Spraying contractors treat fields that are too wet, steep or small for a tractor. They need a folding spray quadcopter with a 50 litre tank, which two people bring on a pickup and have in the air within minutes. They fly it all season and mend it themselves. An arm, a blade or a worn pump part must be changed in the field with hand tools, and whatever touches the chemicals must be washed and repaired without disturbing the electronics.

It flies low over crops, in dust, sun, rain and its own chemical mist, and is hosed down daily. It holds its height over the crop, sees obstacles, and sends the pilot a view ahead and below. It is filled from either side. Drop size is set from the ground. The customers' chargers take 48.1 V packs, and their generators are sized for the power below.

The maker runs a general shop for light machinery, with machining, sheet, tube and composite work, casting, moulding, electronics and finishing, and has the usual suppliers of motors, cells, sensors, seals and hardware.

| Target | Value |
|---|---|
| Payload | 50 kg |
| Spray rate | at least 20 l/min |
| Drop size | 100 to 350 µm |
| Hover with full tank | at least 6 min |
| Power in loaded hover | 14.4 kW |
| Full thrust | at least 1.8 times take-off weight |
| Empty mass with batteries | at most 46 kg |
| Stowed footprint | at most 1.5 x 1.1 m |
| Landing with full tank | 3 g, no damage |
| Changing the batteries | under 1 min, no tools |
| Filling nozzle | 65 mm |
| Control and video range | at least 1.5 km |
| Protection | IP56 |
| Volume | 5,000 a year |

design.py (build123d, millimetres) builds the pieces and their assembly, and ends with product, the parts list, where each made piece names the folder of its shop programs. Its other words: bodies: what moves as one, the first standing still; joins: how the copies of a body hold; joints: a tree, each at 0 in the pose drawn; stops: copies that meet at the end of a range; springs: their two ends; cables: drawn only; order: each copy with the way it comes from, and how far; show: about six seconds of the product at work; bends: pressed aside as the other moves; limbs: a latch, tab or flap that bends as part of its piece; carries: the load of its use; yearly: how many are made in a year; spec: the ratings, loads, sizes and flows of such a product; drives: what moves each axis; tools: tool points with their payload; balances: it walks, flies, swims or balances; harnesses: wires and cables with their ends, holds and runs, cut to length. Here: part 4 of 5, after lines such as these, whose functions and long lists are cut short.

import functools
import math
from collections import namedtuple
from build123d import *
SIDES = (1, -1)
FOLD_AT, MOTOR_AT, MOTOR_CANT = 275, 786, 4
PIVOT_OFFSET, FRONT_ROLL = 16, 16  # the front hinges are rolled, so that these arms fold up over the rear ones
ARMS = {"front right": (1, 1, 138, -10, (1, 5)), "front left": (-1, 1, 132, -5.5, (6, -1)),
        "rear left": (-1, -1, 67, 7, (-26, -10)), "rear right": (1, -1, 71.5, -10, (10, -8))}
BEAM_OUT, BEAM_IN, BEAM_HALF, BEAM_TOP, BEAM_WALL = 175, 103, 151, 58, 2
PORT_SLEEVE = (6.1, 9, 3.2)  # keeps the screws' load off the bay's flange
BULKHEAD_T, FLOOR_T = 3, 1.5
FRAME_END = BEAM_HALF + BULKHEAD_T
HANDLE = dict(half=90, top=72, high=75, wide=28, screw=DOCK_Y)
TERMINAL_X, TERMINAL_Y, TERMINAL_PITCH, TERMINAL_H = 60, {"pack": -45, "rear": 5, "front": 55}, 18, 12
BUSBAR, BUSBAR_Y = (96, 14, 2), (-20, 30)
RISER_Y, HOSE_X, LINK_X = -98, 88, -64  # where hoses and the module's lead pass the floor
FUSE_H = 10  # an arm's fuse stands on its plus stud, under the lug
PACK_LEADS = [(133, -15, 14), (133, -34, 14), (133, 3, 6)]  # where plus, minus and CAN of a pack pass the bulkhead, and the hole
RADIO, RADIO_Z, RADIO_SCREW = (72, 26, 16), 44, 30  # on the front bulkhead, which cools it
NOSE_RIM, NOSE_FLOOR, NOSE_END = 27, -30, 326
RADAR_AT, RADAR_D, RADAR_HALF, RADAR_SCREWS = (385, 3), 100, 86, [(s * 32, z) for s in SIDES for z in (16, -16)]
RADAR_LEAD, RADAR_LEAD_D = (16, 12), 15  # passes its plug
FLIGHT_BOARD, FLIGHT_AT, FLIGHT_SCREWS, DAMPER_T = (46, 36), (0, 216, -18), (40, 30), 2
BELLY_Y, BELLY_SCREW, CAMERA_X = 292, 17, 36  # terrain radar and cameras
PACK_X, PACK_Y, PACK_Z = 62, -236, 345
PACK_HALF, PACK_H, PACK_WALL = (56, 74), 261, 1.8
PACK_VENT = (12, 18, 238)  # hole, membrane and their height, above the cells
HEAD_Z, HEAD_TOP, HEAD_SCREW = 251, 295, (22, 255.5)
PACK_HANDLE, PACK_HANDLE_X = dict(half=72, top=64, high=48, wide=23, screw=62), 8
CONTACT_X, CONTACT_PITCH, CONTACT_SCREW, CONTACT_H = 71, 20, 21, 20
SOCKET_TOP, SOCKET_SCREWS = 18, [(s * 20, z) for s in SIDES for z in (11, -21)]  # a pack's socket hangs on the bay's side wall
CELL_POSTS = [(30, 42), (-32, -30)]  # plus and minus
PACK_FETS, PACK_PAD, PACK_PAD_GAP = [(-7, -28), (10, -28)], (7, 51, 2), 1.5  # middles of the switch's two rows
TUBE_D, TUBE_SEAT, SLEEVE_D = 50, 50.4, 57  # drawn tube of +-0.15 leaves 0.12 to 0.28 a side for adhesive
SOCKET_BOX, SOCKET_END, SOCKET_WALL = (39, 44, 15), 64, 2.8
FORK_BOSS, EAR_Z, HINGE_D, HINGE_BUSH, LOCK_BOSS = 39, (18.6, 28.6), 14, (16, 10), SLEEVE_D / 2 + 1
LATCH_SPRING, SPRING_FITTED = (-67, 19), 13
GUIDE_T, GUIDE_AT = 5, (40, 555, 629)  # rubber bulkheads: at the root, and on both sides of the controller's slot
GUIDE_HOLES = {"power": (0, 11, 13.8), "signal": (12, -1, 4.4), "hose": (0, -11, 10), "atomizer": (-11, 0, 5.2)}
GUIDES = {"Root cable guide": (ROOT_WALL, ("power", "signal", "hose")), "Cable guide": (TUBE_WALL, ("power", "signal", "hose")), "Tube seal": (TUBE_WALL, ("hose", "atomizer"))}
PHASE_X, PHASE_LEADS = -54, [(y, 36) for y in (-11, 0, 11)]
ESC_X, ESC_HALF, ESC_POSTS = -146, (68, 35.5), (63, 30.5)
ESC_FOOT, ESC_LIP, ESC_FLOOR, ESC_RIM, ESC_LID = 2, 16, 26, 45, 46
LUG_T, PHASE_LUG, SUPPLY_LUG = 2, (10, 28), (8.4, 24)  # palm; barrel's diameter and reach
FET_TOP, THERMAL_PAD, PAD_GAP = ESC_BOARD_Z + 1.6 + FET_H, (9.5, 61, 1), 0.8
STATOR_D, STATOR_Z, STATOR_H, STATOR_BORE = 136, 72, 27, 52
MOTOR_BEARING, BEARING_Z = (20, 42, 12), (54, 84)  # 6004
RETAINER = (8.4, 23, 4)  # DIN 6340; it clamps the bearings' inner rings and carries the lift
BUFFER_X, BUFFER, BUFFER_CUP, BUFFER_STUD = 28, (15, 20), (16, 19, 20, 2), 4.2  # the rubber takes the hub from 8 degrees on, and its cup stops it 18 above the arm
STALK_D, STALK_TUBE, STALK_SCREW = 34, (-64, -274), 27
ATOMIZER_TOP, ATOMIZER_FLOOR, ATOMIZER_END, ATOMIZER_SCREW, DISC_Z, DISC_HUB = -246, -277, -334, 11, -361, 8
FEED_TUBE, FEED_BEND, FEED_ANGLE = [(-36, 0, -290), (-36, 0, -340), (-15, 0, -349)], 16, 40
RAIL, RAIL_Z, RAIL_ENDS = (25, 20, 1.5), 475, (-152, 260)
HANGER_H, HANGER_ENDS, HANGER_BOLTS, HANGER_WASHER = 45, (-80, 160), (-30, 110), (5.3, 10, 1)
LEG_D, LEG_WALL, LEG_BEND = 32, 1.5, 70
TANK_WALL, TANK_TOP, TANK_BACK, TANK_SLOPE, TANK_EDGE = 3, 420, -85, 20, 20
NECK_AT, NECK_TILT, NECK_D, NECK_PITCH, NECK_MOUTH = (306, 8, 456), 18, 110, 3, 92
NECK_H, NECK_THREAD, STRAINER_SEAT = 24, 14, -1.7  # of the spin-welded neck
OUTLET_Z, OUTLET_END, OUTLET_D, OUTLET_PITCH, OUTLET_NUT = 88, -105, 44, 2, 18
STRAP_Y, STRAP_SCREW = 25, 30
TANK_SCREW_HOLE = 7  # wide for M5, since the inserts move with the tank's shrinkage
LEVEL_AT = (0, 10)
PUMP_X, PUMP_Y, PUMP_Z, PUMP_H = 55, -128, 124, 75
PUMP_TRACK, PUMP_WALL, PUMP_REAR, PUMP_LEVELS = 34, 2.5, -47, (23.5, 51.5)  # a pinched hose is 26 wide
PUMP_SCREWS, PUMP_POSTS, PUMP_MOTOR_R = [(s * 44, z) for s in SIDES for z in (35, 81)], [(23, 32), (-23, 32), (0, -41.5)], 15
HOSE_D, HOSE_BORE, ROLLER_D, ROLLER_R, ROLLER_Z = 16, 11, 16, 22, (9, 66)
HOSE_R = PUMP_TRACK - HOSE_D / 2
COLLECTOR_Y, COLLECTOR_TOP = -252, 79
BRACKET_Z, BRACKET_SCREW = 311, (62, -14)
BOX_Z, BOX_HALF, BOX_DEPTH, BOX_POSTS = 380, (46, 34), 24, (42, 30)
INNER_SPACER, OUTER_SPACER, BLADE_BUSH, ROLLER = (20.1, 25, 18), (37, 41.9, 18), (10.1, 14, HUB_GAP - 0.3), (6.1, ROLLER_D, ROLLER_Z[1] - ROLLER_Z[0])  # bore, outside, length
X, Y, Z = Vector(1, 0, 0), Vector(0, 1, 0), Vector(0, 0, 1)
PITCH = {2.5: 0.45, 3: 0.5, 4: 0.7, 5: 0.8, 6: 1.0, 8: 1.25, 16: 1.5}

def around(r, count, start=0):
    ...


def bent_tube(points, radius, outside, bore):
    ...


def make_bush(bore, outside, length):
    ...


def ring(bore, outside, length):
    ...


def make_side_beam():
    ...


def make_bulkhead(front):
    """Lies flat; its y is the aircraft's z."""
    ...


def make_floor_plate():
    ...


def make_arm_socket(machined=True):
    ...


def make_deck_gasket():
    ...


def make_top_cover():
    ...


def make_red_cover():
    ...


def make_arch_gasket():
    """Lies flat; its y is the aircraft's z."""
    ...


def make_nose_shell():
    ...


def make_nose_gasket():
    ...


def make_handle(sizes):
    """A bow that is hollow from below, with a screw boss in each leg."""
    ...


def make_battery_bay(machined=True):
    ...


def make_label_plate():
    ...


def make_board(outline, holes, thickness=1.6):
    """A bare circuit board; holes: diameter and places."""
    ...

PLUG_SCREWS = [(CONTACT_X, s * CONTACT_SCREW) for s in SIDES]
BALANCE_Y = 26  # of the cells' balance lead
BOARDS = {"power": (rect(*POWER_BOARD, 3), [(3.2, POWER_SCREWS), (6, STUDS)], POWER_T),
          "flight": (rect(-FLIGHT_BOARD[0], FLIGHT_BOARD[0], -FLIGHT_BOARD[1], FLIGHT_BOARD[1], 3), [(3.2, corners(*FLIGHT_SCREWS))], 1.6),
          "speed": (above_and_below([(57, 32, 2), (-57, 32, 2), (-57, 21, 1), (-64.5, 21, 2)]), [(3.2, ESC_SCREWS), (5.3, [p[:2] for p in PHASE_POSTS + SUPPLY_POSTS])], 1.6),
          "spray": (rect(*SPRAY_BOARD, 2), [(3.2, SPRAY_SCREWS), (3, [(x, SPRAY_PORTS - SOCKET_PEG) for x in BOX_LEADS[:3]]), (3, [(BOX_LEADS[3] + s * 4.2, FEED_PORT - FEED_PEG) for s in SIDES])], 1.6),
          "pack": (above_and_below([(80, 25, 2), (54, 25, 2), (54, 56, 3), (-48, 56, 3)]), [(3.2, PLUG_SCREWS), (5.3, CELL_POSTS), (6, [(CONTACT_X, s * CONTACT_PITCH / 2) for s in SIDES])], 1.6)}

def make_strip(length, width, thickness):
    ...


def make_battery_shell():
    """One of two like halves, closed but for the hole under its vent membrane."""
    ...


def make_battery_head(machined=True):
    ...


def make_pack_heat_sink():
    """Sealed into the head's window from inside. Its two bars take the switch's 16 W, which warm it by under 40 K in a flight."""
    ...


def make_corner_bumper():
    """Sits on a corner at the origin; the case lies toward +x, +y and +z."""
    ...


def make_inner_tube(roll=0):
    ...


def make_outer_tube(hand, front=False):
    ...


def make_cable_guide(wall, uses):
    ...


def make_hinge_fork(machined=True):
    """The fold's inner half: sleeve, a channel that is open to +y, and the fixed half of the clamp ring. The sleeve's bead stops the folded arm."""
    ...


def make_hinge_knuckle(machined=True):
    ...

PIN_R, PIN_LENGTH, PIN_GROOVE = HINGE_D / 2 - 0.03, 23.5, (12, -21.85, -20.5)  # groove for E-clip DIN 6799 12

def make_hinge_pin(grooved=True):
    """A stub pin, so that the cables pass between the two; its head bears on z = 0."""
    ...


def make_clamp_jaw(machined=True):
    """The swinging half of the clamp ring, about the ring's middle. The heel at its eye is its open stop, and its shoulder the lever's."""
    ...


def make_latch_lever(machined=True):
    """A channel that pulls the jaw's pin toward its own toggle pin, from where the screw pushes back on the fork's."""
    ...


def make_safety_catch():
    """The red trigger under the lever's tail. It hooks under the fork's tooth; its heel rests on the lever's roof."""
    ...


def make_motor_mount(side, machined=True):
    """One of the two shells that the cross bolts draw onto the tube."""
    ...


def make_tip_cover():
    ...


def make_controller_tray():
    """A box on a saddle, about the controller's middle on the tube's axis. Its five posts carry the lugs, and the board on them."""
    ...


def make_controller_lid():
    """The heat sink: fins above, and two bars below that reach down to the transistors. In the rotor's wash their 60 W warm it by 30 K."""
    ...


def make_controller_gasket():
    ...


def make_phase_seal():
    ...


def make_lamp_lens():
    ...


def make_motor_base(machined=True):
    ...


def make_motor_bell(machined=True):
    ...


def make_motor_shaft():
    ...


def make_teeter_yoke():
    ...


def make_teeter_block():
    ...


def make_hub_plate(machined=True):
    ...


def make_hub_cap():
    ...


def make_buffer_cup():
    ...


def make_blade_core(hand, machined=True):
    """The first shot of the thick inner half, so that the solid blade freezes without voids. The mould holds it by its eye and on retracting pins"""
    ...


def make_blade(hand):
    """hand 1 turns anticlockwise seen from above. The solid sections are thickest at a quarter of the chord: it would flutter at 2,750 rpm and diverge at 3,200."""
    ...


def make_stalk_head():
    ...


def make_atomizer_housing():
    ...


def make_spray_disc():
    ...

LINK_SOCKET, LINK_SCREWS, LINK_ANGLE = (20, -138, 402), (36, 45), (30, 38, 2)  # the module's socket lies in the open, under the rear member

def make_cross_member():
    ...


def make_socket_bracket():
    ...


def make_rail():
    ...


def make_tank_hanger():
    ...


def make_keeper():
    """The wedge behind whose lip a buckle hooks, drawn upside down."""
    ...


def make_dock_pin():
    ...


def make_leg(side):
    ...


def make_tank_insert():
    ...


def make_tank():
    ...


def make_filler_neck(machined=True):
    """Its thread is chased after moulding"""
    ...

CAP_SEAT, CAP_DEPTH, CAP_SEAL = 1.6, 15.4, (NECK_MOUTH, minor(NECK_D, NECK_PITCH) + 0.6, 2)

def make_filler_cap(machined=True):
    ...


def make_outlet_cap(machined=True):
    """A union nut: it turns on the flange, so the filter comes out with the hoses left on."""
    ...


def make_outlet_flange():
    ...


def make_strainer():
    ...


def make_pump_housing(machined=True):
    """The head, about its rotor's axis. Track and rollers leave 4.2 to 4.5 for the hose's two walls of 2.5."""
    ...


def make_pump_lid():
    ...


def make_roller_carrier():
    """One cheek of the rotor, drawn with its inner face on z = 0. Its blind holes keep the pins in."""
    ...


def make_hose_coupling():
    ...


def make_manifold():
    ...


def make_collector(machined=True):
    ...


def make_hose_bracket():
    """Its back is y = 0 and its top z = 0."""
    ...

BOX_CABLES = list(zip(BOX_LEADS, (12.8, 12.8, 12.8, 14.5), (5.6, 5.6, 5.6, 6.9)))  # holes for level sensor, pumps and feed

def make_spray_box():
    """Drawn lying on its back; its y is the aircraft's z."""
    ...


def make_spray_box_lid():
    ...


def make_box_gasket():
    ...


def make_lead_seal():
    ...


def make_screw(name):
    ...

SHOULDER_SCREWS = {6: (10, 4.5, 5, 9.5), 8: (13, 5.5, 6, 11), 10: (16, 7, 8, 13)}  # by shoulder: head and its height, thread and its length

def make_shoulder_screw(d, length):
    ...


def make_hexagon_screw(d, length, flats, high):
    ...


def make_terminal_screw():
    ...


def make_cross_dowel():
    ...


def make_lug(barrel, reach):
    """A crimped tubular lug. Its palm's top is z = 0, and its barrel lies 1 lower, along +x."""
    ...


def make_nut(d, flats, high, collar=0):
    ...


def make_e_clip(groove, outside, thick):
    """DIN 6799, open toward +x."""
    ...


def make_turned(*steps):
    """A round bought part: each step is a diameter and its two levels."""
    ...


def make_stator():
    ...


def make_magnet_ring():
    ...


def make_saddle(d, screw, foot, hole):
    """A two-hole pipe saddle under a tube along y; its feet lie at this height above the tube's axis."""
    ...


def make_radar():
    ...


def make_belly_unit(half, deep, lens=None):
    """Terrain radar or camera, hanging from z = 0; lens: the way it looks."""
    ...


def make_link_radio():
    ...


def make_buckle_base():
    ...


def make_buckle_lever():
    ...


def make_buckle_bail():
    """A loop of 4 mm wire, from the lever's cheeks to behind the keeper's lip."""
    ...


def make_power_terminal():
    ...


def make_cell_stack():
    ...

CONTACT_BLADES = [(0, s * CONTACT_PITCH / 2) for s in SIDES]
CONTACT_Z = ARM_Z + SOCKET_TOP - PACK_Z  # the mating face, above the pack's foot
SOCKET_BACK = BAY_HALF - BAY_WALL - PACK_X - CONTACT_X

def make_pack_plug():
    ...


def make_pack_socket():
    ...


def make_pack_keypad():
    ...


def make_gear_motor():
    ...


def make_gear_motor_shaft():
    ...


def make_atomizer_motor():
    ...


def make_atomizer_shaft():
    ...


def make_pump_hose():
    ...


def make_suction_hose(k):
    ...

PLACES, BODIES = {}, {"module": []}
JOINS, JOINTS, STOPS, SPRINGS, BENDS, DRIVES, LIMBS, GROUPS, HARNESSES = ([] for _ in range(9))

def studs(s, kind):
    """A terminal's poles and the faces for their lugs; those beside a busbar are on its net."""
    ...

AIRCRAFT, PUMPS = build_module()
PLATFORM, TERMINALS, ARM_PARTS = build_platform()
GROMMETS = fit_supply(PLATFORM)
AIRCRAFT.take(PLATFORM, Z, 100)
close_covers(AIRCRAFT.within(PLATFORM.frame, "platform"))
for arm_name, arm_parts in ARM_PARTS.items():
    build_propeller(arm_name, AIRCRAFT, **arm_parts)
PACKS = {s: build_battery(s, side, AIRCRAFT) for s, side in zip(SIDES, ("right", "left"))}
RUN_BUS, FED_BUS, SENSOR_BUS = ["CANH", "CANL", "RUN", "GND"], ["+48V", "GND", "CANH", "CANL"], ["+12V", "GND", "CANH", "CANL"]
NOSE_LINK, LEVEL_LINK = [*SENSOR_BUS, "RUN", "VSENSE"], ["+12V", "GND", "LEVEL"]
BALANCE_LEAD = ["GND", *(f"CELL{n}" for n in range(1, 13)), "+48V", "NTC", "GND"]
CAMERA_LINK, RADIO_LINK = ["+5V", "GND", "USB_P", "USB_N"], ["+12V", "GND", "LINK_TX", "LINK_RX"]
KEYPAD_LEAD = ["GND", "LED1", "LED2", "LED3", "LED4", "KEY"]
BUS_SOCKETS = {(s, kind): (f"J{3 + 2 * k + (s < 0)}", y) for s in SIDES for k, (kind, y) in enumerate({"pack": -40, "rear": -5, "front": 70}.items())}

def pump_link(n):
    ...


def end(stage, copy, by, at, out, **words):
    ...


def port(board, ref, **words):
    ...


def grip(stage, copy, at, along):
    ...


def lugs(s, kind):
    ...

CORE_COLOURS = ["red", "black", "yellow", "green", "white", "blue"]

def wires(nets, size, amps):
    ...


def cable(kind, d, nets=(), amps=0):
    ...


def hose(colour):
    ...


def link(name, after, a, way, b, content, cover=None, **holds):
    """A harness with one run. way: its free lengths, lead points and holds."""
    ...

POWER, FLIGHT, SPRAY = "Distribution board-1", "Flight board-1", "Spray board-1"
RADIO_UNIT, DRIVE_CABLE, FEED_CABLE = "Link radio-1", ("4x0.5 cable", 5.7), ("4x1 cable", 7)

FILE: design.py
THREADED = {"fitted_in_place": True}  # the contacts are pushed into their housing once the cable is through its seals


def radio_port(by, x, **words):
    return end(PLATFORM, RADIO_UNIT, by, (x, FRAME_END + RADIO[2], RADIO_Z), Y, **words)


def wire_arm(name, root, tip, guides, board, stator, stalk, antennas, seal, ends, hand, **_):
    s, front = ARMS[name][0], ARMS[name][1] > 0
    kind, fitted, box = "front" if front else "rear", f"@{name} arm", tip.within(Pos(ESC_X, 0, 0))
    guided = {use: {f"g{k + 1}": grip(root, guide, (x + GUIDE_T / 2, y, z), X) for k, (guide, x, (_, uses)) in enumerate(zip(guides, GUIDE_AT, GUIDES.values())) if use in uses}
              for use, (y, z, _) in GUIDE_HOLES.items()}
    *phases, plus, minus = ({"on": board, "after": board, "mm2": 25, **lug} for lug in ends)
    HARNESSES.append({"name": f"{name} supply", "after": fitted, "ends": {"stud": lugs(s, kind), "plus": plus, "minus": minus}, "holds": guided["power"],
                      "runs": [["stud", 240 if front else 275, root.at(-60, 0, 5), "g1"], {"via": ["g1", 527, "g2"], "cover": "sleeve"}, ["g2", 62, "plus"], ["g2", 62, "minus"]],
                      "wires": [["+48V", "stud.1", "plus.1", "16 mm2 silicone red", 94], ["GND", "stud.2", "minus.1", "16 mm2 silicone black", 94]]})
    at_hinge = [root.at(FOLD_AT, *GUIDE_HOLES["signal"][:2])] if hand < 0 else []  # on the outside of a fold, the bus is led along the fork's back, clear of the supply
    link(f"{name} bus", fitted, port(POWER, BUS_SOCKETS[s, kind][0]), [300 if front else 325, PLATFORM.at(s * 70, 70 if front else -20, 15), "g1", 527, *at_hinge, "g2", 120, box.at(-40, 12, -4)], port(board, "J3", **THREADED),
         cable("4x0.14 screened cable", GUIDE_HOLES["signal"][2], RUN_BUS, 0.05), **guided["signal"])
    for phase, lug, (y, z) in zip("UVW", phases, PHASE_LEADS):
        link(f"{name} phase {phase}", f"@{name} motor", lug, [18.3 if y else 17, "seal", 47], end(tip, stator, "lead", (PHASE_X, y, STATOR_Z - 4), -Z),
             {"wires": [[phase, "a.1", "b.1", "25 mm2 silicone black", 117]]}, seal=grip(box, seal, (ESC_HALF[0] - 1.5, y, z), X))
    if front:
        beam = f"Side beam-{1 if s > 0 else 2}"
        for antenna, use, up, y, socket in zip(antennas, ("antenna", "link antenna"), SIDES, (100, 92), (port(FLIGHT, "J6" if s > 0 else "J7", exit=[0, -1, 0]), radio_port("U.FL", s * 30, exit=[0, 0, -1]))):
            link(f"{name} {use}", antenna, end(root, antenna, "lead", (0, 0, up * (SOCKET_BOX[1] - 7)), -Z * up),
                 [160 if up > 0 else 195, root.at(-70, 0, up * 22), "tape", 190, PLATFORM.at(s * 35, y + 15, 30), PLATFORM.at(s * 18, FRAME_END, 9 - 4 * up)], socket, cable("coax", 1.8),
                 tape={**grip(PLATFORM, "tape", (s * 107, y, 46.5), X), "on": beam})
        return
    motor, union = stalk
    link(f"{name} atomizer", f"@{name} stalk", port(board, "J4", **THREADED), [90, box.at(-45, -8, 10), "g3", 420, tip.at(-30, 0, 5), tip.at(0, 0, -30)], end(tip, motor, "lead", (0, 0, ATOMIZER_FLOOR), Z),
         cable("4x0.34 cable", GUIDE_HOLES["atomizer"][2], ["AUX", *FED_BUS[1:]], 2), **guided["atomizer"])
    link(f"{name} hose", f"@{name} stalk", end(PLATFORM, UNIONS[s], "fitting", (s * HOSE_X, RISER_Y, FLOOR_Z + 12), Z),
         [210, "g1", 527, "g2", 74, "g3", 335, tip.at(-125, 0, -25), tip.at(-40, -hand * 22, -72), tip.at(-14, -hand * 42, -160)],
         end(tip.within(Rot(0, 0, hand * FEED_ANGLE) * Pos(FEED_TUBE[0])), union, "fitting", (0, 0, 20), Z), hose("black"), **guided["hose"])


def wire_frame():
    for s, side, n in zip(SIDES, ("right", "left"), (1, 2)):
        x, z, socket = s * (PACK_X + CONTACT_X), SOCKET_TOP - CONTACT_H, f"Battery socket-{n}"
        *walls, signal = (grip(PLATFORM, grommet, (s * u, 1.5 - FRAME_END, v), Y) for grommet, (u, v, _) in zip(GROMMETS[s], PACK_LEADS))
        for (net, stud), colour, (_, y), wall in zip(studs(s, "pack").items(), CORE_COLOURS, CONTACT_BLADES, walls[::s]):
            link(f"{side} pack {colour} lead", socket, end(PLATFORM, socket, "lead", (x, PACK_Y + s * y, z), -Z), [90 if s * y > 0 else 119, "wall", 134 if net == "GND" else 153], end(PLATFORM, TERMINALS[s, "pack"], "ring M6", stud, X * s, row=[0, 0, 1], mm2=35, **THREADED),
                 {"wires": [[net, "a.1", "b.1", f"35 mm2 silicone {colour}", 160]]}, wall=wall)
        link(f"{side} pack bus", socket, end(PLATFORM, socket, "lead", (x, PACK_Y, z), -Z), [100, "wall", 185, PLATFORM.at(s * 70, -75, 5)], port(POWER, BUS_SOCKETS[s, "pack"][0], **THREADED),
             wires(RUN_BUS[:2], "AWG26", 0.05), "twisted", wall=signal)
    link("module feed", "@distribution", port(POWER, "J2", **THREADED), [155, "gland", 160], end(AIRCRAFT, "Module socket-1", "M12 power 4", Vector(LINK_SOCKET) - X * 14, -X, after="@platform"),
         cable(*FEED_CABLE, ["SPRAY", *FED_BUS[1:]], 8.3), gland=grip(PLATFORM, "Lead gland-1", (LINK_X, RISER_Y, FLOOR_Z - 6), -Z))
    link("nose link", FLIGHT, port(POWER, "J1"), [140, PLATFORM.at(0, FRAME_END, 12)], port(FLIGHT, "J1"), wires(NOSE_LINK, "AWG22", 2.2), "twisted")
    link("obstacle radar", FLIGHT, port(FLIGHT, "J2"), [105], end(PLATFORM, "Obstacle radar-1", "lead", (RADAR_LEAD[0], NOSE_END, RADAR_LEAD[1]), -Y), wires(SENSOR_BUS, "AWG24", 1), "twisted")
    link("terrain radar", FLIGHT, port(FLIGHT, "J3"), [50], end(PLATFORM, "Terrain radar-1", "lead", (0, BELLY_Y, NOSE_FLOOR), Z), wires(SENSOR_BUS, "AWG28", 0.2), "twisted")
    link("radio", RADIO_UNIT, port(FLIGHT, "J4"), [95], radio_port("JST GH 4", 0), wires(RADIO_LINK, "AWG26", 0.8), "twisted")
    for piece, s in (("Forward camera", -1), ("Downward camera", 1)):
        link(piece.lower(), RADIO_UNIT, radio_port("JST SH 4", s * 16), [165], end(PLATFORM, f"{piece}-1", "lead", (s * CAMERA_X, BELLY_Y, NOSE_FLOOR), Z), wires(CAMERA_LINK, "AWG28", 0.2), "twisted")


def wire_module():
    y, z = TANK_BACK - BOX_CABLES[0][1], BOX_Z - BOX_HALF[1] + 1.5
    level, left, right, feed = (grip(AIRCRAFT, "Lead seal-1", (x, TANK_BACK - out, z), -Z) for x, out, _ in BOX_CABLES)
    link("level sensor", "Lead seal-1", port(SPRAY, "J4", **THREADED), [16.6, "seal", 275, [-45, y, z - 28], [-70, y, z], [-70, y, TANK_TOP - 15], [-45, -55, TANK_TOP + 10]],
         end(AIRCRAFT, "Level sensor-1", "lead", (LEVEL_AT[0], LEVEL_AT[1] - 22, TANK_TOP + 8), -Y), cable("3x0.5 cable", DRIVE_CABLE[1], LEVEL_LINK, 0.05), seal=level)
    link("module lead", "@module socket", port(SPRAY, "J1", **THREADED), [13.6, "seal", 175, [48, y - 8, z - 30], [72, y - 25, z + 10]],
         end(AIRCRAFT, "Module socket-1", "lead", Vector(LINK_SOCKET) + X * 10, X), cable(*FEED_CABLE, FED_BUS, 8.3), seal=feed)
    for s, side, n, ref, seal in ((1, "right", 1, "J2", right), (-1, "left", 2, "J3", left)):
        link(f"{side} pump", "Lead seal-1", port(SPRAY, ref, **THREADED), [16.6, "seal", 96], end(AIRCRAFT, PUMPS[s]["motor"], "lead", (s * PUMP_X, PUMP_Y, PUMP_Z + PUMP_H + 79), Z),
             cable(*DRIVE_CABLE, [f"PUMP{n}", *pump_link(n)[1:]], 4.1), seal=seal)
        link(f"{side} riser", "@platform", end(AIRCRAFT, PUMPS[s]["union"], "fitting", (s * (PUMP_X + HOSE_R), COLLECTOR_Y, PUMP_Z + COLLECTOR_TOP + 8), Z), [400, *([s * HOSE_X, RISER_Y, BRACKET_Z + z] for z in (-15, 15))],
             end(PLATFORM, UNIONS[s], "fitting", (s * HOSE_X, RISER_Y, FLOOR_Z - 22), -Z), hose("white"))


def wire_pack(pack, cells, board, keypad, **_):
    link(f"{pack.name} balance", cells, port(board, "J3"), [85], end(pack, cells, "lead", (-20, BALANCE_Y, 222), Z), wires(BALANCE_LEAD, "AWG26", 0.05))
    link(f"{pack.name} keypad", board, port(board, "J4"), [80, pack.at(32, 25, HEAD_TOP - 16)], end(pack, keypad, "lead", (38, 0, HEAD_TOP), -Z), wires(KEYPAD_LEAD, "AWG28", 0.05))


FLOOR_Z, UNIONS = -BEAM_TOP - FLOOR_T, {1: "Hose union-1", -1: "Hose union-2"}
wire_frame()
wire_module()
for arm_name, arm_parts in ARM_PARTS.items():
    wire_arm(arm_name, **arm_parts)
for pack_parts in PACKS.values():
    wire_pack(**pack_parts)


# ---------------------------------------------------------------- Pieces
def thread(male, d, pitch, start, end):
    return {"male": male, "d": d, "pitch": pitch, "from": list(start), "to": list(end)}


def made(folder, material, finish, **words):
    return {"folder": folder, "material": material, "finish": finish, **words}


def shoulder_screw(d, length, grams):
    size, threaded = SHOULDER_SCREWS[d][2:]
    return unit(f"shoulder screw ISO7379 {d}x{length} M{size}", "stainless steel", "stainless steel 304", grams, threads=[thread(True, size, PITCH[size], (0, 0, -length), (0, 0, -length - threaded))])


def unit(name, finish, material, grams, **words):
    return {"bought": name, "finish": finish, "material": material, "grams": grams, **words}


PIECES = {
    "Side beam": made("side_beam", "aluminium 6063-T6", "#222326 anodised"),
    "Front bulkhead": made("front_bulkhead", "aluminium 5052-H32", "#222326 anodised"),
    "Rear bulkhead": made("rear_bulkhead", "aluminium 5052-H32", "#222326 anodised"),
    "Floor plate": made("floor_plate", "aluminium 5052-H32", "#222326 anodised"),
    "Arm socket": made("arm_socket", "aluminium A380", "#222326 paint"),
    "Top cover": made("top_cover", "ASA", "#1c1d20 plastic"),
    "Deck gasket": made("deck_gasket", "rubber EPDM", "black rubber"),
    "Red cover": made("red_cover", "ASA", "#d8283c plastic"),
    "Nose shell": made("nose_shell", "PC-ABS", "#1c1d20 plastic"),
    "Nose gasket": made("nose_gasket", "rubber EPDM", "black rubber"),
    "Arch gasket": made("arch_gasket", "foam", "black rubber"),
    "Carrying handle": made("carrying_handle", "PA6-GF30", "#1c1d20 plastic"),
    "Battery bay": made("battery_bay", "PA6-GF30", "#1c1d20 plastic"),
    "Label plate": made("label_plate", "aluminium 5052-H32", "#222326 anodised"),
    "Distribution board": made("distribution_board", "FR4", "green plastic"),
    "Busbar": made("busbar", "copper", "copper"),
    "Flight board": made("flight_board", "FR4", "green plastic"),
    "Battery shell": made("battery_shell", "PC-ABS V0", "#a4a7ab plastic"),
    "Battery head": made("battery_head", "PC-ABS V0", "#6d7176 plastic"),
    "Pack heat sink": made("pack_heat_sink", "aluminium A380", "#8a8f96 paint"),
    "Battery handle": made("battery_handle", "PA6-GF30", "#1555c8 plastic"),
    "Corner bumper": made("corner_bumper", "rubber EPDM", "black rubber"),
    "Battery board": made("battery_board", "FR4", "green plastic"),
    "Inner tube": made("inner_tube", "aluminium 6061-T6", "#222326 anodised"),
    "Inner tube front right": made("inner_tube_front_right", "aluminium 6061-T6", "#222326 anodised"),
    "Inner tube front left": made("inner_tube_front_left", "aluminium 6061-T6", "#222326 anodised"),
    "Outer tube anticlockwise": made("outer_tube_anticlockwise", "aluminium 6061-T6", "#222326 anodised"),
    "Outer tube clockwise": made("outer_tube_clockwise", "aluminium 6061-T6", "#222326 anodised"),
    "Outer tube front right": made("outer_tube_front_right", "aluminium 6061-T6", "#222326 anodised"),
    "Outer tube front left": made("outer_tube_front_left", "aluminium 6061-T6", "#222326 anodised"),
    "Cable guide": made("cable_guide", "rubber EPDM", "black rubber"),
    "Root cable guide": made("root_cable_guide", "rubber EPDM", "black rubber"),
    "Tube seal": made("tube_seal", "rubber EPDM", "black rubber"),
    "Hinge fork": made("hinge_fork", "aluminium A380", "#222326 paint"),
    "Hinge knuckle": made("hinge_knuckle", "aluminium A380", "#222326 paint"),
    "Hinge pin": made("hinge_pin", "stainless steel 304", "stainless steel"),
    "Clamp jaw": made("clamp_jaw", "aluminium A380", "#222326 paint"),
    "Latch lever": made("latch_lever", "aluminium A380", "#d8283c paint"),
    "Safety catch": made("safety_catch", "PA6-GF30", "#c02038 plastic"),
    "Latch spring": made("latch_spring", "stainless steel 304", "stainless steel"),
    "Motor mount left": made("motor_mount_left", "aluminium A380", "#222326 paint"),
    "Motor mount right": made("motor_mount_right", "aluminium A380", "#222326 paint"),
    "Tip cover": made("tip_cover", "ASA", "#d8283c plastic"),
    "Controller tray": made("controller_tray", "PA6-GF30", "#1c1d20 plastic"),
    "Controller lid": made("controller_lid", "aluminium A380", "#222326 paint"),
    "Controller gasket": made("controller_gasket", "rubber EPDM", "black rubber"),
    "Phase seal": made("phase_seal", "rubber EPDM", "black rubber"),
    "Lamp lens": made("lamp_lens", "PC", "#ece8dc plastic"),
    "Speed controller board": made("speed_controller_board", "FR4", "green plastic"),
    "Motor base": made("motor_base", "aluminium A380", "#222326 paint"),
    "Motor bell": made("motor_bell", "aluminium A380", "#222326 paint"),
    "Motor shaft": made("motor_shaft", "stainless steel 420", "stainless steel"),
    "Inner spacer": made("inner_spacer", "aluminium 6061-T6", "aluminium"),
    "Outer spacer": made("outer_spacer", "aluminium 6061-T6", "aluminium"),
    "Teeter yoke": made("teeter_yoke", "aluminium 6061-T6", "#222326 anodised"),
    "Teeter block": made("teeter_block", "aluminium 6061-T6", "aluminium"),
    "Hub plate": made("hub_plate", "aluminium 7075-T6", "#55585f anodised"),
    "Hub cap": made("hub_cap", "aluminium 5052-H32", "aluminium"),
    "Buffer cup": made("buffer_cup", "aluminium 5052-H32", "#222326 anodised"),
    "Blade bush": made("blade_bush", "stainless steel 303", "stainless steel"),
    "Blade anticlockwise": made("blade_anticlockwise", "PBT-GF30", "#4a4f59 plastic"),
    "Blade clockwise": made("blade_clockwise", "PBT-GF30", "#4a4f59 plastic"),
    "Blade core anticlockwise": made("blade_core_anticlockwise", "PBT-GF30", "#4a4f59 plastic"),
    "Blade core clockwise": made("blade_core_clockwise", "PBT-GF30", "#4a4f59 plastic"),
    "Stalk head": made("stalk_head", "PA6-GF30", "#1c1d20 plastic"),
    "Stalk tube": made("stalk_tube", "aluminium 6061-T6", "#222326 anodised"),
    "Atomizer housing": made("atomizer_housing", "PA6-GF30", "#1c1d20 plastic"),
    "Feed tube": made("feed_tube", "stainless steel 316", "stainless steel"),
    "Spray disc": made("spray_disc", "acetal (POM)", "#1c1d20 plastic"),
    "Cross member": made("cross_member", "aluminium 6063-T6", "#222326 anodised"),
    "Socket bracket": made("socket_bracket", "aluminium 6063-T6", "#222326 anodised"),
    "Rail": made("rail", "aluminium 6063-T6", "#222326 anodised"),
    "Tank hanger": made("tank_hanger", "aluminium 6063-T6", "#222326 anodised"),
    "Keeper": made("keeper", "aluminium 6061-T6", "aluminium"),
    "Dock pin": made("dock_pin", "aluminium 7075-T6", "aluminium"),
    "Leg right": made("leg_right", "aluminium 6061-T6", "#17181a paint"),
    "Leg left": made("leg_left", "aluminium 6061-T6", "#17181a paint"),
    "Tank": made("tank", "HDPE", "#ebe8df plastic"),
    "Filler neck": made("filler_neck", "HDPE", "#ebe8df plastic", threads=[thread(True, NECK_D, NECK_PITCH, (0, 0, 0), (0, 0, -NECK_THREAD))]),
    "Filler cap": made("filler_cap", "PP", "#1c1d20 plastic", threads=[thread(False, NECK_D, NECK_PITCH, (0, 0, -1.5 * NECK_PITCH), (0, 0, -CAP_DEPTH))]),
    "Cap seal": made("cap_seal", "rubber EPDM", "black rubber"),
    "Strainer": made("strainer", "PP", "white plastic"),
    "Outlet cap": made("outlet_cap", "PP", "white plastic", threads=[thread(False, OUTLET_D, OUTLET_PITCH, (0, 0, -1.5 * OUTLET_PITCH), (0, 0, -OUTLET_NUT))]),
    "Outlet flange": made("outlet_flange", "PP", "white plastic"),
    "Manifold": made("manifold", "PP", "#1c1d20 plastic"),
    "Collector": made("collector", "PP", "#1c1d20 plastic"),
    "Hose coupling": made("hose_coupling", "PP", "#1c1d20 plastic"),
    "Pump housing": made("pump_housing", "PA6-GF30", "#1c1d20 plastic"),
    "Pump lid": made("pump_lid", "PA6-GF30", "#1c1d20 plastic"),
    "Roller carrier": made("roller_carrier", "PA6-GF30", "#1c1d20 plastic"),
    "Pump roller": made("pump_roller", "acetal (POM)", "white plastic"),
    "Hose bracket": made("hose_bracket", "PA6-GF30", "#1c1d20 plastic"),
    "Spray box": made("spray_box", "PC-ABS", "#1c1d20 plastic"),
    "Spray box lid": made("spray_box_lid", "PC-ABS", "#1c1d20 plastic"),
    "Box gasket": made("box_gasket", "rubber EPDM", "black rubber"),
    "Lead seal": made("lead_seal", "rubber EPDM", "black rubber"),
    "Spray board": made("spray_board", "FR4", "green plastic"),
    "Stator": unit("frameless brushless outrunner motor 136x27 78 rpm/V 48 V 4 kW", "copper", "steel", 1080),
    "Magnet ring": unit("frameless brushless outrunner motor 136x27 78 rpm/V 48 V 4 kW", "#222326 paint", "steel", 370),
    "Motor bearing outer ring": {"bought": "BEARING 6004"},
    "Motor bearing inner ring": {"bought": "BEARING 6004"},
    "Shaft retainer": unit("hardened thick washer DIN6340 M8, 350 HV, zinc flake", "zinc steel", "steel C45", 11),
    "Teeter buffer": unit("rubber buffer 15x20 with M4 stud", "black rubber", "rubber NR", 5, threads=[thread(True, 4, 0.7, (0, 0, 0), (0, 0, -7.5))]),
    "Teeter bush": unit("polymer plain bearing 8x10x15", "grey plastic", "PA6", 1),
    "Teeter washer": {"bought": "NYLON M8"},
    "Blade washer": unit("PTFE thrust washer 14x42x2", "#55585c plastic", "PTFE", 5),
    "Hinge bush": unit("wrapped bronze plain bearing 14x16x10, PTFE lined", "bronze", "phosphor bronze", 4),
    "Hinge clip": {"bought": "DIN6799 12", "finish": "stainless steel"},
    "Teeter screw": shoulder_screw(8, 55, 28),
    "Blade screw": shoulder_screw(10, 25, 30),
    "Fitted screw 6x10": shoulder_screw(6, 10, 6),
    "Fitted screw 6x12": shoulder_screw(6, 12, 6),
    "Flange sleeve": unit("compression limiter 6.1x9x3.2", "stainless steel", "stainless steel 304", 0.9),
    "Washer M5": {"bought": "ISO7089 M5", "finish": "stainless steel"},
    "Washer M8": {"bought": "ISO7089 M8", "finish": "stainless steel"},
    "Pin 5x14": {"bought": "ISO2338 5x14"},
    "Pin 6x22": unit("hardened dowel pin ISO8734 6x22", "stainless steel", "stainless steel 420", 4.8),
    "Pin 6x30": {"bought": "ISO2338 6x30", "finish": "stainless steel"},
    "Pin 3x30": {"bought": "ISO2338 3x30", "finish": "stainless steel"},
    "Toggle screw": {"bought": "ISO4017 M5x25"},
    "Thin nut M5": {"bought": "ISO4035 M5", "finish": "stainless steel"},
    "Cross dowel": unit("cross dowel 10x35 M5", "stainless steel", "stainless steel 303", 20, threads=[thread(False, 5, 0.8, (0, 0, 5), (0, 0, -5))]),
    "Sealing plug 10": unit("sealing plug for a 10 mm cable hole", "red plastic", "PA6", 0.5),
    "Sealing plug 5": unit("sealing plug for a 5 mm cable hole", "red plastic", "PA6", 0.2),
    "Arm saddle": unit("two-hole pipe saddle 50", "#222326 paint", "aluminium 5052-H32", 5),
    "Leg saddle": unit("two-hole pipe saddle 32", "#222326 paint", "stainless steel 304", 16),
    "RTK antenna": unit("helical RTK GNSS antenna, M16 base, with coax lead", "#1c1d20 plastic", "ASA", 45, threads=[thread(True, 16, 1.5, (0, 0, 0), (0, 0, -7))]),
    "Link antenna": unit("2.4 and 5.8 GHz stub antenna, M16 base, with coax lead", "#1c1d20 plastic", "ASA", 22, threads=[thread(True, 16, 1.5, (0, 0, 0), (0, 0, -7))]),
    "Link radio": unit("command and video radio 2.4 and 5.8 GHz, 2 km, 12 V 8 W, two camera ports", "#222326 anodised", "aluminium 6061-T6", 60, threads=[thread(False, 3, 0.5, (s * RADIO_SCREW, 0, 0), (s * RADIO_SCREW, 7, 0)) for s in SIDES]),
    "Blanking plug": unit("blanking plug M16x1.5", "#1c1d20 plastic", "PA6", 4, threads=[thread(True, 16, 1.5, (0, 0, 0), (0, 0, -7))]),
    "Obstacle radar": unit("4D imaging radar 1.5-80 m, 12 V 12 W, CAN", "#2b2d31 plastic", "PC", 480, threads=[thread(False, 4, 0.7, *((x, NOSE_END - RADAR_AT[0] + y, z - RADAR_AT[1]) for y in (0, 10))) for x, z in RADAR_SCREWS]),
    "Terrain radar": unit("terrain radar 12 V 2 W, CAN", "#1c1d20 plastic", "PC", 55, threads=[thread(False, 3, 0.5, (0, s * BELLY_SCREW, 0), (0, s * BELLY_SCREW, -7)) for s in SIDES]),
    "Forward camera": unit("sealed camera module 5 V 1 W, side lens", "#1c1d20 plastic", "PC", 30, threads=[thread(False, 3, 0.5, (0, s * BELLY_SCREW, 0), (0, s * BELLY_SCREW, -7)) for s in SIDES]),
    "Downward camera": unit("sealed camera module 5 V 1 W", "#1c1d20 plastic", "PC", 25, threads=[thread(False, 3, 0.5, (0, s * BELLY_SCREW, 0), (0, s * BELLY_SCREW, -7)) for s in SIDES]),
    "Board damper": unit("silicone damping washer 3x7x2", "blue plastic", "silicone", 0.2),
    "Buckle base": unit("over-centre safety buckle 2 kN", "stainless steel", "stainless steel 304", 28),
    "Buckle lever": unit("over-centre safety buckle 2 kN", "stainless steel", "stainless steel 304", 32),
    "Buckle bail": unit("over-centre safety buckle 2 kN", "stainless steel", "stainless steel 304", 16),
    "Power terminal": unit("two-pole board stud terminal M6 80 V 250 A, 500 A for 30 s", "#1c1d20 plastic", "PBT-GF30 V0", 32, threads=[thread(True, 6, 1, (0, s * TERMINAL_PITCH / 2, TERMINAL_H), (0, s * TERMINAL_PITCH / 2, TERMINAL_H + 20)) for s in SIDES]),
    "Arm fuse": unit("stud-mount terminal fuse M6 58 V 125 A", "#e8e4d8 plastic", "PBT-GF30 V0", 10),
    "Fuse nut": unit("insulating nut M6 for a terminal fuse", "#1c1d20 plastic", "steel", 4, threads=[thread(False, 6, 1, (0, 0, 0), (0, 0, 7))]),
    "Standoff": {"bought": "STANDOFF M3x12"},
    "Hose union": unit("bulkhead quick coupling for 10 mm hose", "#1c1d20 plastic", "acetal (POM)", 8, threads=[thread(True, 16, 1.5, (0, 0, 0), (0, 0, 12))]),
    "Thermal pad": unit("insulating thermal pad 1 mm, 6 W/mK", "blue plastic", "silicone", 1.8),
    "Pack thermal pad": unit("insulating thermal pad 2 mm, 6 W/mK", "blue plastic", "silicone", 2.2),
    "Insert M5": {"bought": "INSERT M5x10"},
    "Phase lug": unit("tubular cable lug 25 mm2 M5, tinned", "zinc steel", "copper", 9),
    "Supply lug": unit("tubular cable lug 16 mm2 M5, tinned", "zinc steel", "copper", 6),
    "Terminal screw": unit("terminal screw M5x12 with captive conical washer", "zinc steel", "steel", 3, threads=[thread(True, 5, 0.8, (0, 0, 0), (0, 0, -11))]),
    "Module socket": unit("M12 power panel socket 4-pole 63 V 12 A with leads", "chrome", "brass C360", 18, threads=[thread(True, 16, 1.5, (0, 0, 0), (0, 0, 10))]),
    "Lead gland": unit("cable gland M16x1.5 for 5 to 9 mm", "#1c1d20 plastic", "PA6", 7, threads=[thread(True, 16, 1.5, (0, 0, 0), (0, 0, 8))]),
    "Breather": unit("pressure vent M16x1.5 with ePTFE membrane, IP68, 10 l/min at 70 mbar", "#1c1d20 plastic", "PA6", 4, threads=[thread(True, 16, 1.5, (0, 0, 0), (0, 0, 8))]),
    "Panel nut": unit("panel nut M16x1.5", "chrome", "brass C360", 3, threads=[thread(False, 16, 1.5, (0, 0, 0), (0, 0, 3))]),
    "Cell stack": unit("sealed lithium polymer cell stack 13S 48.1 V 20 Ah with 300 A fuse, thermistor and balance lead", "#26282b plastic", "lithium polymer cells", 5600, threads=[thread(False, 5, 0.8, (*p, PACK_H), (*p, PACK_H - 10)) for p in CELL_POSTS]),
    "Battery plug": unit("blind-mate battery plug 80 V 300 A, 600 A for 30 s, with CAN contacts", "#1c1d20 plastic", "PA6-GF30 V0", 100, threads=[thread(False, 3, 0.5, (0, y, PACK_H - CONTACT_Z), (0, y, PACK_H - CONTACT_Z - 8)) for _, y in PLUG_SCREWS]),
    "Battery socket": unit("blind-mate battery socket 80 V 300 A, 600 A for 30 s, with floating power and CAN contacts", "#1c1d20 plastic", "PA6-GF30 V0", 80, threads=[thread(False, 4, 0.7, (SOCKET_BACK, y, z - SOCKET_TOP), (SOCKET_BACK - 8, y, z - SOCKET_TOP)) for y, z in SOCKET_SCREWS]),
    "Battery keypad": unit("membrane switch with charge lamps", "#1c1d20 plastic", "PET", 3),
    "Vent membrane": unit("self-adhesive vent 18 for a 12 mm hole, ePTFE membrane on a PET ring", "white plastic", "PET", 0.2),
    "Atomizer motor": unit("sealed brushless motor 48 V 100 W 16000 rpm with CAN driver", "#222326 paint", "aluminium 6061-T6", 165, threads=[thread(False, 3, 0.5, (0, s * ATOMIZER_SCREW, 0), (0, s * ATOMIZER_SCREW, -7)) for s in SIDES]),
    "Atomizer motor shaft": unit("sealed brushless motor 48 V 100 W 16000 rpm with CAN driver", "stainless steel", "stainless steel 316", 12, threads=[thread(True, 5, 0.8, (0, 0, 1), (0, 0, -7))]),
    "Pump motor": unit("brushless planetary gear motor 48 V 150 W 8:1 with driver and Hall sensors", "#222326 paint", "aluminium 6061-T6", 330, threads=[thread(False, 3, 0.5, (*p, 0), (*p, 8)) for p in around(PUMP_MOTOR_R, 3, 90)]),
    "Pump motor shaft": unit("brushless planetary gear motor 48 V 150 W 8:1 with driver and Hall sensors", "stainless steel", "stainless steel 420", 45),
    "Pump bearing outer ring": {"bought": "BEARING 688"},
    "Pump bearing inner ring": {"bought": "BEARING 688"},
    "Rotor spacer": unit("PTFE thrust washer 11x15x2.5", "white plastic", "PTFE", 0.5),
    "Roller pin": {"bought": "ISO2338 6x65", "finish": "stainless steel"},
    "Pump hose": unit("peristaltic pump hose 16x11", "#dfe2df plastic", "silicone", 20, tube=HOSE_D),
    "Lower suction hose": unit("silicone hose 16x11, 170 long", "#dfe2df plastic", "silicone", 20),
    "Upper suction hose": unit("silicone hose 16x11, 235 long", "#dfe2df plastic", "silicone", 28),
    "Outlet hose": unit("silicone hose 16x11, 65 long", "#dfe2df plastic", "silicone", 8),
    "Hose clip": unit("snap-grip hose clip band 16", "#1c1d20 plastic", "PA6", 1),
    "Push-in cartridge": unit("barbed push-in cartridge with seal, for 10 mm hose", "#1c1d20 plastic", "acetal (POM)", 4),
    "Drain plug": unit("rubber plug 16", "black rubber", "rubber EPDM", 3),
    "Filter washer": unit("rubber washer 41 mm with stainless filter mesh", "black rubber", "rubber EPDM", 4),
    "Vent valve": unit("umbrella vent valve 20", "black rubber", "silicone", 1),
    "Level sensor": unit("contactless level sensor 12 V 0.5 W with barbed stem", "#1c1d20 plastic", "PP", 32),
    "Sensor grommet": unit("rubber tank grommet 18x24", "black rubber", "rubber EPDM", 3),
    "Feed union": unit("push-in reducing union 10 to 8 mm", "#1c1d20 plastic", "acetal (POM)", 7),
    "Ear clip": unit("stepless low-profile hose clip 15", "stainless steel", "stainless steel 304", 1),
    "Hanger spacer": unit("spacer tube 5.3x12x42", "aluminium", "aluminium 6061-T6", 10),
    "Lug nut": {"bought": "ISO7040 M6", "finish": "stainless steel"},
    "Locknut M4": {"bought": "ISO10511 M4"},
    "Locknut M5": {"bought": "ISO7040 M5", "finish": "stainless steel"},
    "Locknut M6": {"bought": "ISO7040 M6", "finish": "stainless steel"},
    "Locknut M8": {"bought": "ISO7040 M8", "finish": "stainless steel"},
    "Tank insert": unit("blind heat-set insert M5 with barbed knurl, for polyethylene", "brass", "brass C360", 5, threads=[thread(False, 5, 0.8, (0, 0, 0), (0, 0, -11))]),
    "Lead grommet": unit("rubber grommet 10 for a 14 mm hole", "black rubber", "rubber EPDM", 1),
    "Signal grommet": unit("rubber grommet 2.5 for a 6 mm hole", "black rubber", "rubber EPDM", 0.3),
    "Outlet nipple": unit("spin-weld tank nipple M44x2", "#ebe8df plastic", "HDPE", 20, threads=[thread(True, OUTLET_D, OUTLET_PITCH, (0, 0, -1.5), (0, 0, -15))]),
    "Screw M4x10": {"bought": "ISO4762 M4x10"},
    "Screw M4x40": {"bought": "ISO4762 M4x40"},
    "Screw M5x16": {"bought": "ISO4762 M5x16"},
    "Screw M5x35": {"bought": "ISO4762 M5x35"},
    "Screw M5x75": {"bought": "ISO4762 M5x75"},
    "Screw M6x12": {"bought": "ISO4762 M6x12"},
    "Screw M6x16": {"bought": "ISO4762 M6x16"},
    "Screw M6x30": {"bought": "ISO4762 M6x30"},
    "Screw M6x70": {"bought": "ISO4762 M6x70"},
    "Screw M6x80": {"bought": "ISO4762 M6x80", "finish": "stainless steel"},
    "Button screw M3x8": {"bought": "ISO7380 M3x8", "finish": "stainless steel"},
    "Button screw M3x10": {"bought": "ISO7380 M3x10", "finish": "stainless steel"},
    "Button screw M4x10": {"bought": "ISO7380 M4x10"},
    "Button screw M4x12": {"bought": "ISO7380 M4x12"},
    "Button screw M4x6": {"bought": "ISO7380 M4x6"},
    "Button screw M4x8": {"bought": "ISO7380 M4x8"},
    "Button screw M5x10": {"bought": "ISO7380 M5x10"},
    "Button screw M5x12": {"bought": "ISO7380 M5x12"},
    "Button screw M8x16": {"bought": "ISO7380 M8x16"},
    "Tapping screw 2.2x4.5": {"bought": "TAPPING 2.2x4.5"},
    "Tapping screw 2.2x6.5": {"bought": "TAPPING 2.2x6.5"},
    "Tapping screw 2.9x9.5": {"bought": "TAPPING 2.9x9.5"},
    "Tapping screw 3.5x13": {"bought": "TAPPING 3.5x13"},
    "Tapping screw 4.2x13": {"bought": "TAPPING 4.2x13"},
    "Tapping screw 4.2x19": {"bought": "TAPPING 4.2x19"},
    "Tapping screw 4.2x32": {"bought": "TAPPING 4.2x32"},
}


def copies(piece, shape):
    return [place * shape for place in PLACES[piece]]


if __name__ == "__main__":
    assembly = Compound(children=[
        *copies("Side beam", make_side_beam()),  # Side beam
        *copies("Front bulkhead", make_bulkhead(True)),  # Front bulkhead
        *copies("Rear bulkhead", make_bulkhead(False)),  # Rear bulkhead
        *copies("Floor plate", make_floor_plate()),  # Floor plate
        *copies("Arm socket", make_arm_socket()),  # Arm socket
        *copies("Top cover", make_top_cover()),  # Top cover
        *copies("Deck gasket", make_deck_gasket()),  # Deck gasket
        *copies("Red cover", make_red_cover()),  # Red cover
        *copies("Nose shell", make_nose_shell()),  # Nose shell
        *copies("Nose gasket", make_nose_gasket()),  # Nose gasket
        *copies("Arch gasket", make_arch_gasket()),  # Arch gasket
        *copies("Carrying handle", make_handle(HANDLE)),  # Carrying handle
        *copies("Battery bay", make_battery_bay()),  # Battery bay
        *copies("Label plate", make_label_plate()),  # Label plate
        *copies("Distribution board", make_board(*BOARDS["power"])),  # Distribution board
        *copies("Busbar", make_strip(*BUSBAR)),  # Busbar
        *copies("Flight board", make_board(*BOARDS["flight"])),  # Flight board
        *copies("Battery shell", make_battery_shell()),  # Battery shell
        *copies("Battery head", make_battery_head()),  # Battery head
        *copies("Pack heat sink", make_pack_heat_sink()),  # Pack heat sink
        *copies("Battery handle", make_handle(PACK_HANDLE)),  # Battery handle
        *copies("Corner bumper", make_corner_bumper()),  # Corner bumper
        *copies("Battery board", make_board(*BOARDS["pack"])),  # Battery board
        *copies("Inner tube", make_inner_tube()),  # Inner tube
        *copies("Inner tube front right", make_inner_tube(-FRONT_ROLL)),  # Inner tube front right
        *copies("Inner tube front left", make_inner_tube(FRONT_ROLL)),  # Inner tube front left
        *copies("Outer tube anticlockwise", make_outer_tube(1)),  # Outer tube anticlockwise
        *copies("Outer tube clockwise", make_outer_tube(-1)),  # Outer tube clockwise
        *copies("Outer tube front right", make_outer_tube(-1, True)),  # Outer tube front right
        *copies("Outer tube front left", make_outer_tube(1, True)),  # Outer tube front left
        *copies("Cable guide", make_cable_guide(*GUIDES["Cable guide"])),  # Cable guide
        *copies("Root cable guide", make_cable_guide(*GUIDES["Root cable guide"])),  # Root cable guide
        *copies("Tube seal", make_cable_guide(*GUIDES["Tube seal"])),  # Tube seal
        *copies("Hinge fork", make_hinge_fork()),  # Hinge fork
        *copies("Hinge knuckle", make_hinge_knuckle()),  # Hinge knuckle
        *copies("Hinge pin", make_hinge_pin()),  # Hinge pin
        *copies("Clamp jaw", make_clamp_jaw()),  # Clamp jaw
        *copies("Latch lever", make_latch_lever()),  # Latch lever
        *copies("Safety catch", make_safety_catch()),  # Safety catch
        *copies("Latch spring", ring(4.4, 6, SPRING_FITTED)),  # Latch spring
        *copies("Motor mount left", make_motor_mount(1)),  # Motor mount left
        *copies("Motor mount right", make_motor_mount(-1)),  # Motor mount right
        *copies("Tip cover", make_tip_cover()),  # Tip cover
        *copies("Controller tray", make_controller_tray()),  # Controller tray
        *copies("Controller lid", make_controller_lid()),  # Controller lid
        *copies("Controller gasket", make_controller_gasket()),  # Controller gasket
        *copies("Phase seal", make_phase_seal()),  # Phase seal
        *copies("Lamp lens", make_lamp_lens()),  # Lamp lens
        *copies("Speed controller board", make_board(*BOARDS["speed"])),  # Speed controller board
        *copies("Motor base", make_motor_base()),  # Motor base
        *copies("Motor bell", make_motor_bell()),  # Motor bell
        *copies("Motor shaft", make_motor_shaft()),  # Motor shaft
        *copies("Inner spacer", make_bush(*INNER_SPACER)),  # Inner spacer
        *copies("Outer spacer", make_bush(*OUTER_SPACER)),  # Outer spacer
        *copies("Teeter yoke", make_teeter_yoke()),  # Teeter yoke
        *copies("Teeter block", make_teeter_block()),  # Teeter block
        *copies("Hub plate", make_hub_plate()),  # Hub plate
        *copies("Hub cap", make_hub_cap()),  # Hub cap
        *copies("Buffer cup", make_buffer_cup()),  # Buffer cup
        *copies("Blade bush", make_bush(*BLADE_BUSH)),  # Blade bush
        *copies("Blade anticlockwise", make_blade(1)),  # Blade anticlockwise
        *copies("Blade clockwise", make_blade(-1)),  # Blade clockwise
        *copies("Blade core anticlockwise", make_blade_core(1)),  # Blade core anticlockwise
        *copies("Blade core clockwise", make_blade_core(-1)),  # Blade core clockwise

        *copies("Stalk head", make_stalk_head()),  # Stalk head
        *copies("Stalk tube", ring(STALK_D - 2, STALK_D, STALK_TUBE[0] - STALK_TUBE[1])),  # Stalk tube
        *copies("Atomizer housing", make_atomizer_housing()),  # Atomizer housing
        *copies("Feed tube", bent_tube(FEED_TUBE, FEED_BEND, 8, 6.4)),  # Feed tube
        *copies("Spray disc", make_spray_disc()),  # Spray disc
        *copies("Cross member", make_cross_member()),  # Cross member
        *copies("Socket bracket", make_socket_bracket()),  # Socket bracket
        *copies("Rail", make_rail()),  # Rail
        *copies("Tank hanger", make_tank_hanger()),  # Tank hanger
        *copies("Keeper", make_keeper()),  # Keeper
        *copies("Dock pin", make_dock_pin()),  # Dock pin
        *copies("Leg right", make_leg(1)),  # Leg right
        *copies("Leg left", make_leg(-1)),  # Leg left
        *copies("Tank", make_tank()),  # Tank
        *copies("Filler neck", make_filler_neck()),  # Filler neck
        *copies("Filler cap", make_filler_cap()),  # Filler cap
        *copies("Cap seal", ring(*CAP_SEAL)),  # Cap seal
        *copies("Strainer", make_strainer()),  # Strainer
        *copies("Outlet cap", make_outlet_cap()),  # Outlet cap
        *copies("Outlet flange", make_outlet_flange()),  # Outlet flange
        *copies("Manifold", make_manifold()),  # Manifold
        *copies("Collector", make_collector()),  # Collector
        *copies("Hose coupling", make_hose_coupling()),  # Hose coupling
        *copies("Pump housing", make_pump_housing()),  # Pump housing
        *copies("Pump lid", make_pump_lid()),  # Pump lid
        *copies("Roller carrier", make_roller_carrier()),  # Roller carrier
        *copies("Pump roller", make_bush(*ROLLER)),  # Pump roller
        *copies("Hose bracket", make_hose_bracket()),  # Hose bracket
        *copies("Spray box", make_spray_box()),  # Spray box
        *copies("Spray box lid", make_spray_box_lid()),  # Spray box lid
        *copies("Box gasket", make_box_gasket()),  # Box gasket
        *copies("Lead seal", make_lead_seal()),  # Lead seal
        *copies("Spray board", make_board(*BOARDS["spray"])),  # Spray board
        *copies("Stator", make_stator()),  # Stator
        *copies("Magnet ring", make_magnet_ring()),  # Magnet ring
        *copies("Motor bearing outer ring", ring(27.4, *MOTOR_BEARING[1:])),  # Motor bearing outer ring
        *copies("Motor bearing inner ring", ring(MOTOR_BEARING[0], 27, MOTOR_BEARING[2])),  # Motor bearing inner ring
        *copies("Shaft retainer", ring(*RETAINER)),  # Shaft retainer
        *copies("Teeter buffer", make_turned((BUFFER[0], 0, BUFFER[1]), (4, -7.5, 0))),  # Teeter buffer
        *copies("Teeter bush", ring(8.05, 10.04, 15)),  # Teeter bush
        *copies("Teeter washer", ring(8.4, 16, 1.6)),  # Teeter washer
        *copies("Blade washer", ring(14.3, 42, 2)),  # Blade washer
        *copies("Hinge bush", ring(HINGE_D + 0.02, HINGE_BUSH[0] + 0.06, HINGE_BUSH[1])),  # Hinge bush
        *copies("Hinge clip", make_e_clip(PIN_GROOVE[0], 23, 1.3)),  # Hinge clip
        *copies("Teeter screw", make_shoulder_screw(8, 55)),  # Teeter screw
        *copies("Blade screw", make_shoulder_screw(10, 25)),  # Blade screw
        *copies("Fitted screw 6x10", make_shoulder_screw(6, 10)),  # Fitted screw 6x10
        *copies("Fitted screw 6x12", make_shoulder_screw(6, 12)),  # Fitted screw 6x12
        *copies("Flange sleeve", ring(*PORT_SLEEVE)),  # Flange sleeve
        *copies("Washer M5", ring(*HANGER_WASHER)),  # Washer M5
        *copies("Washer M8", ring(8.4, 16, 1.6)),  # Washer M8
        *copies("Pin 5x14", make_turned((5, 0, 14))),  # Pin 5x14
        *copies("Pin 6x22", make_turned((6, 0, 22))),  # Pin 6x22
        *copies("Pin 6x30", make_turned((6, 0, 30))),  # Pin 6x30
        *copies("Pin 3x30", make_turned((3, 0, 30))),  # Pin 3x30
        *copies("Toggle screw", make_hexagon_screw(5, 25, 8, 3.5)),  # Toggle screw
        *copies("Thin nut M5", make_nut(5, 8, 2.5)),  # Thin nut M5
        *copies("Cross dowel", make_cross_dowel()),  # Cross dowel
        *copies("Sealing plug 10", make_turned((10.3, 0, GUIDE_T))),  # Sealing plug 10
        *copies("Sealing plug 5", make_turned((5.5, 0, GUIDE_T))),  # Sealing plug 5
        *copies("Arm saddle", make_saddle(TUBE_D, ESC_POSTS[1], ESC_FOOT, 4.5)),  # Arm saddle
        *copies("Leg saddle", make_saddle(LEG_D, STRAP_SCREW, LEG_D / 2, TANK_SCREW_HOLE)),  # Leg saddle
        *copies("RTK antenna", make_turned((16, -7, 0), (42, 0, 5), (34, 5, 12), (28, 12, 52))),  # RTK antenna
        *copies("Link antenna", make_turned((16, -7, 0), (26, 0, 5), (16, 5, 45))),  # Link antenna
        *copies("Link radio", make_link_radio()),  # Link radio
        *copies("Blanking plug", make_turned((16, -7, 0), (36, 0, 3))),  # Blanking plug
        *copies("Obstacle radar", make_radar()),  # Obstacle radar
        *copies("Terrain radar", make_belly_unit(23, 18)),  # Terrain radar
        *copies("Forward camera", make_belly_unit(11, 34, Y)),  # Forward camera
        *copies("Downward camera", make_belly_unit(11, 22, -Z)),  # Downward camera
        *copies("Board damper", ring(3, 7, DAMPER_T)),  # Board damper
        *copies("Buckle base", make_buckle_base()),  # Buckle base
        *copies("Buckle lever", make_buckle_lever()),  # Buckle lever
        *copies("Buckle bail", make_buckle_bail()),  # Buckle bail
        *copies("Power terminal", make_power_terminal()),  # Power terminal
        *copies("Arm fuse", ring(6.6, 18, FUSE_H)),  # Arm fuse
        *copies("Fuse nut", make_nut(6, 10, 7)),  # Fuse nut
        *copies("Standoff", ring(3, 4.2, 12)),  # Standoff
        *copies("Hose union", make_turned((17, -22, -3), (20, -3, 0), (16, 0, 12), (-7, -22, 12))),  # Hose union
        *copies("Thermal pad", make_strip(*THERMAL_PAD)),  # Thermal pad
        *copies("Pack thermal pad", make_strip(*PACK_PAD)),  # Pack thermal pad
        *copies("Insert M5", make_turned((6, -10, 0), (-5, -10, 0))),  # Insert M5
        *copies("Phase lug", make_lug(*PHASE_LUG)),  # Phase lug
        *copies("Supply lug", make_lug(*SUPPLY_LUG)),  # Supply lug
        *copies("Terminal screw", make_terminal_screw()),  # Terminal screw
        *copies("Module socket", make_turned((13, -14, -3), (20, -3, 0), (16, 0, 10))),  # Module socket
        *copies("Lead gland", make_turned((19, -20, -3), (21, -3, 0), (16, 0, 8), (-7, -20, 8))),  # Lead gland
        *copies("Breather", make_turned((21, -7, 0), (16, 0, 8), (-10, -3, 8))),  # Breather
        *copies("Panel nut", make_nut(16, 19, 3)),  # Panel nut
        *copies("Cell stack", make_cell_stack()),  # Cell stack
        *copies("Battery plug", make_pack_plug()),  # Battery plug
        *copies("Battery socket", make_pack_socket()),  # Battery socket
        *copies("Battery keypad", make_pack_keypad()),  # Battery keypad
        *copies("Vent membrane", make_turned((PACK_VENT[1], 0, 0.3))),  # Vent membrane
        *copies("Atomizer motor", make_atomizer_motor()),  # Atomizer motor
        *copies("Atomizer motor shaft", make_atomizer_shaft()),  # Atomizer motor shaft
        *copies("Pump motor", make_gear_motor()),  # Pump motor
        *copies("Pump motor shaft", make_gear_motor_shaft()),  # Pump motor shaft
        *copies("Pump bearing outer ring", ring(11, 16, 5)),  # Pump bearing outer ring
        *copies("Pump bearing inner ring", ring(8, 10.6, 5)),  # Pump bearing inner ring
        *copies("Rotor spacer", ring(11.2, 15, 2.5)),  # Rotor spacer
        *copies("Roller pin", make_turned((6, 0, 65))),  # Roller pin
        *copies("Pump hose", make_pump_hose()),  # Pump hose
        *copies("Lower suction hose", make_suction_hose(0)),  # Lower suction hose
        *copies("Upper suction hose", make_suction_hose(1)),  # Upper suction hose
        *copies("Outlet hose", ring(HOSE_BORE, HOSE_D, PUMP_Y + PUMP_REAR - COLLECTOR_Y - 12)),  # Outlet hose
        *copies("Hose clip", ring(HOSE_D - 0.4, HOSE_D + 2, 6)),  # Hose clip
        *copies("Push-in cartridge", make_turned((12.04, -10, 0), (12.3, -4, -3), (12.3, -8, -7), (17, 0, 8), (-8, -10, 8))),  # Push-in cartridge
        *copies("Drain plug", make_turned((16.3, -9, 0), (19, 0, 4))),  # Drain plug
        *copies("Filter washer", ring(24, OUTLET_D - 3, 2.4)),  # Filter washer
        *copies("Vent valve", make_turned((20, -1.5, 0), (6, 0, 2.5), (7.6, 2.5, 4.5))),  # Vent valve
        *copies("Level sensor", make_turned((20, -8, -5), (19, -5, 2), (44, 2, 16))),  # Level sensor
        *copies("Sensor grommet", make_turned((32, 0, 2), (24.4, -3, 0), (26.5, -5, -3), (-18, -5, 2))),  # Sensor grommet
        *copies("Feed union", make_turned((15, -16, 2), (17, 2, 20), (-7.86, -16, 0), (-7, 0, 20))),  # Feed union
        *copies("Ear clip", ring(HOSE_D - 1, HOSE_D + 0.1, 5)),  # Ear clip
        *copies("Hanger spacer", ring(5.3, 12, HANGER_H - 2 * RAIL[2])),  # Hanger spacer
        *copies("Lug nut", make_nut(6, 10, 5.2, 7)),  # Lug nut
        *copies("Locknut M4", make_nut(4, 7, 3.2, 5)),  # Locknut M4
        *copies("Locknut M5", make_nut(5, 8, 4.7, 6.2)),  # Locknut M5
        *copies("Locknut M6", make_nut(6, 10, 5.2, 7)),  # Locknut M6
        *copies("Locknut M8", make_nut(8, 13, 6.8, 9.2)),  # Locknut M8
        *copies("Tank insert", make_tank_insert()),  # Tank insert
        *copies("Lead grommet", make_turned((17, -1.5, 0), (14.3, 0, BULKHEAD_T), (15.4, BULKHEAD_T, 4.5), (-10, -1.5, 4.5))),  # Lead grommet
        *copies("Signal grommet", make_turned((9, -1.5, 0), (6.3, 0, BULKHEAD_T), (7.5, BULKHEAD_T, 4.5), (-2.4, -1.5, 4.5))),  # Signal grommet
        *copies("Outlet nipple", make_turned((41, -1.5, 0), (OUTLET_D, -17, -1.5), (52, OUTLET_END - TANK_BACK, -17), (-25, -20, 0))),  # Outlet nipple
        *copies("Screw M4x10", make_screw("ISO4762 M4x10")),  # Screw M4x10
        *copies("Screw M4x40", make_screw("ISO4762 M4x40")),  # Screw M4x40
        *copies("Screw M5x16", make_screw("ISO4762 M5x16")),  # Screw M5x16
        *copies("Screw M5x35", make_screw("ISO4762 M5x35")),  # Screw M5x35
        *copies("Screw M5x75", make_screw("ISO4762 M5x75")),  # Screw M5x75
        *copies("Screw M6x12", make_screw("ISO4762 M6x12")),  # Screw M6x12
        *copies("Screw M6x16", make_screw("ISO4762 M6x16")),  # Screw M6x16
        *copies("Screw M6x30", make_screw("ISO4762 M6x30")),  # Screw M6x30
        *copies("Screw M6x70", make_screw("ISO4762 M6x70")),  # Screw M6x70
        *copies("Screw M6x80", make_screw("ISO4762 M6x80")),  # Screw M6x80
        *copies("Button screw M3x8", make_screw("ISO7380 M3x8")),  # Button screw M3x8
        *copies("Button screw M3x10", make_screw("ISO7380 M3x10")),  # Button screw M3x10
        *copies("Button screw M4x10", make_screw("ISO7380 M4x10")),  # Button screw M4x10
        *copies("Button screw M4x12", make_screw("ISO7380 M4x12")),  # Button screw M4x12
        *copies("Button screw M4x6", make_screw("ISO7380 M4x6")),  # Button screw M4x6
        *copies("Button screw M4x8", make_screw("ISO7380 M4x8")),  # Button screw M4x8
        *copies("Button screw M5x10", make_screw("ISO7380 M5x10")),  # Button screw M5x10
        *copies("Button screw M5x12", make_screw("ISO7380 M5x12")),  # Button screw M5x12
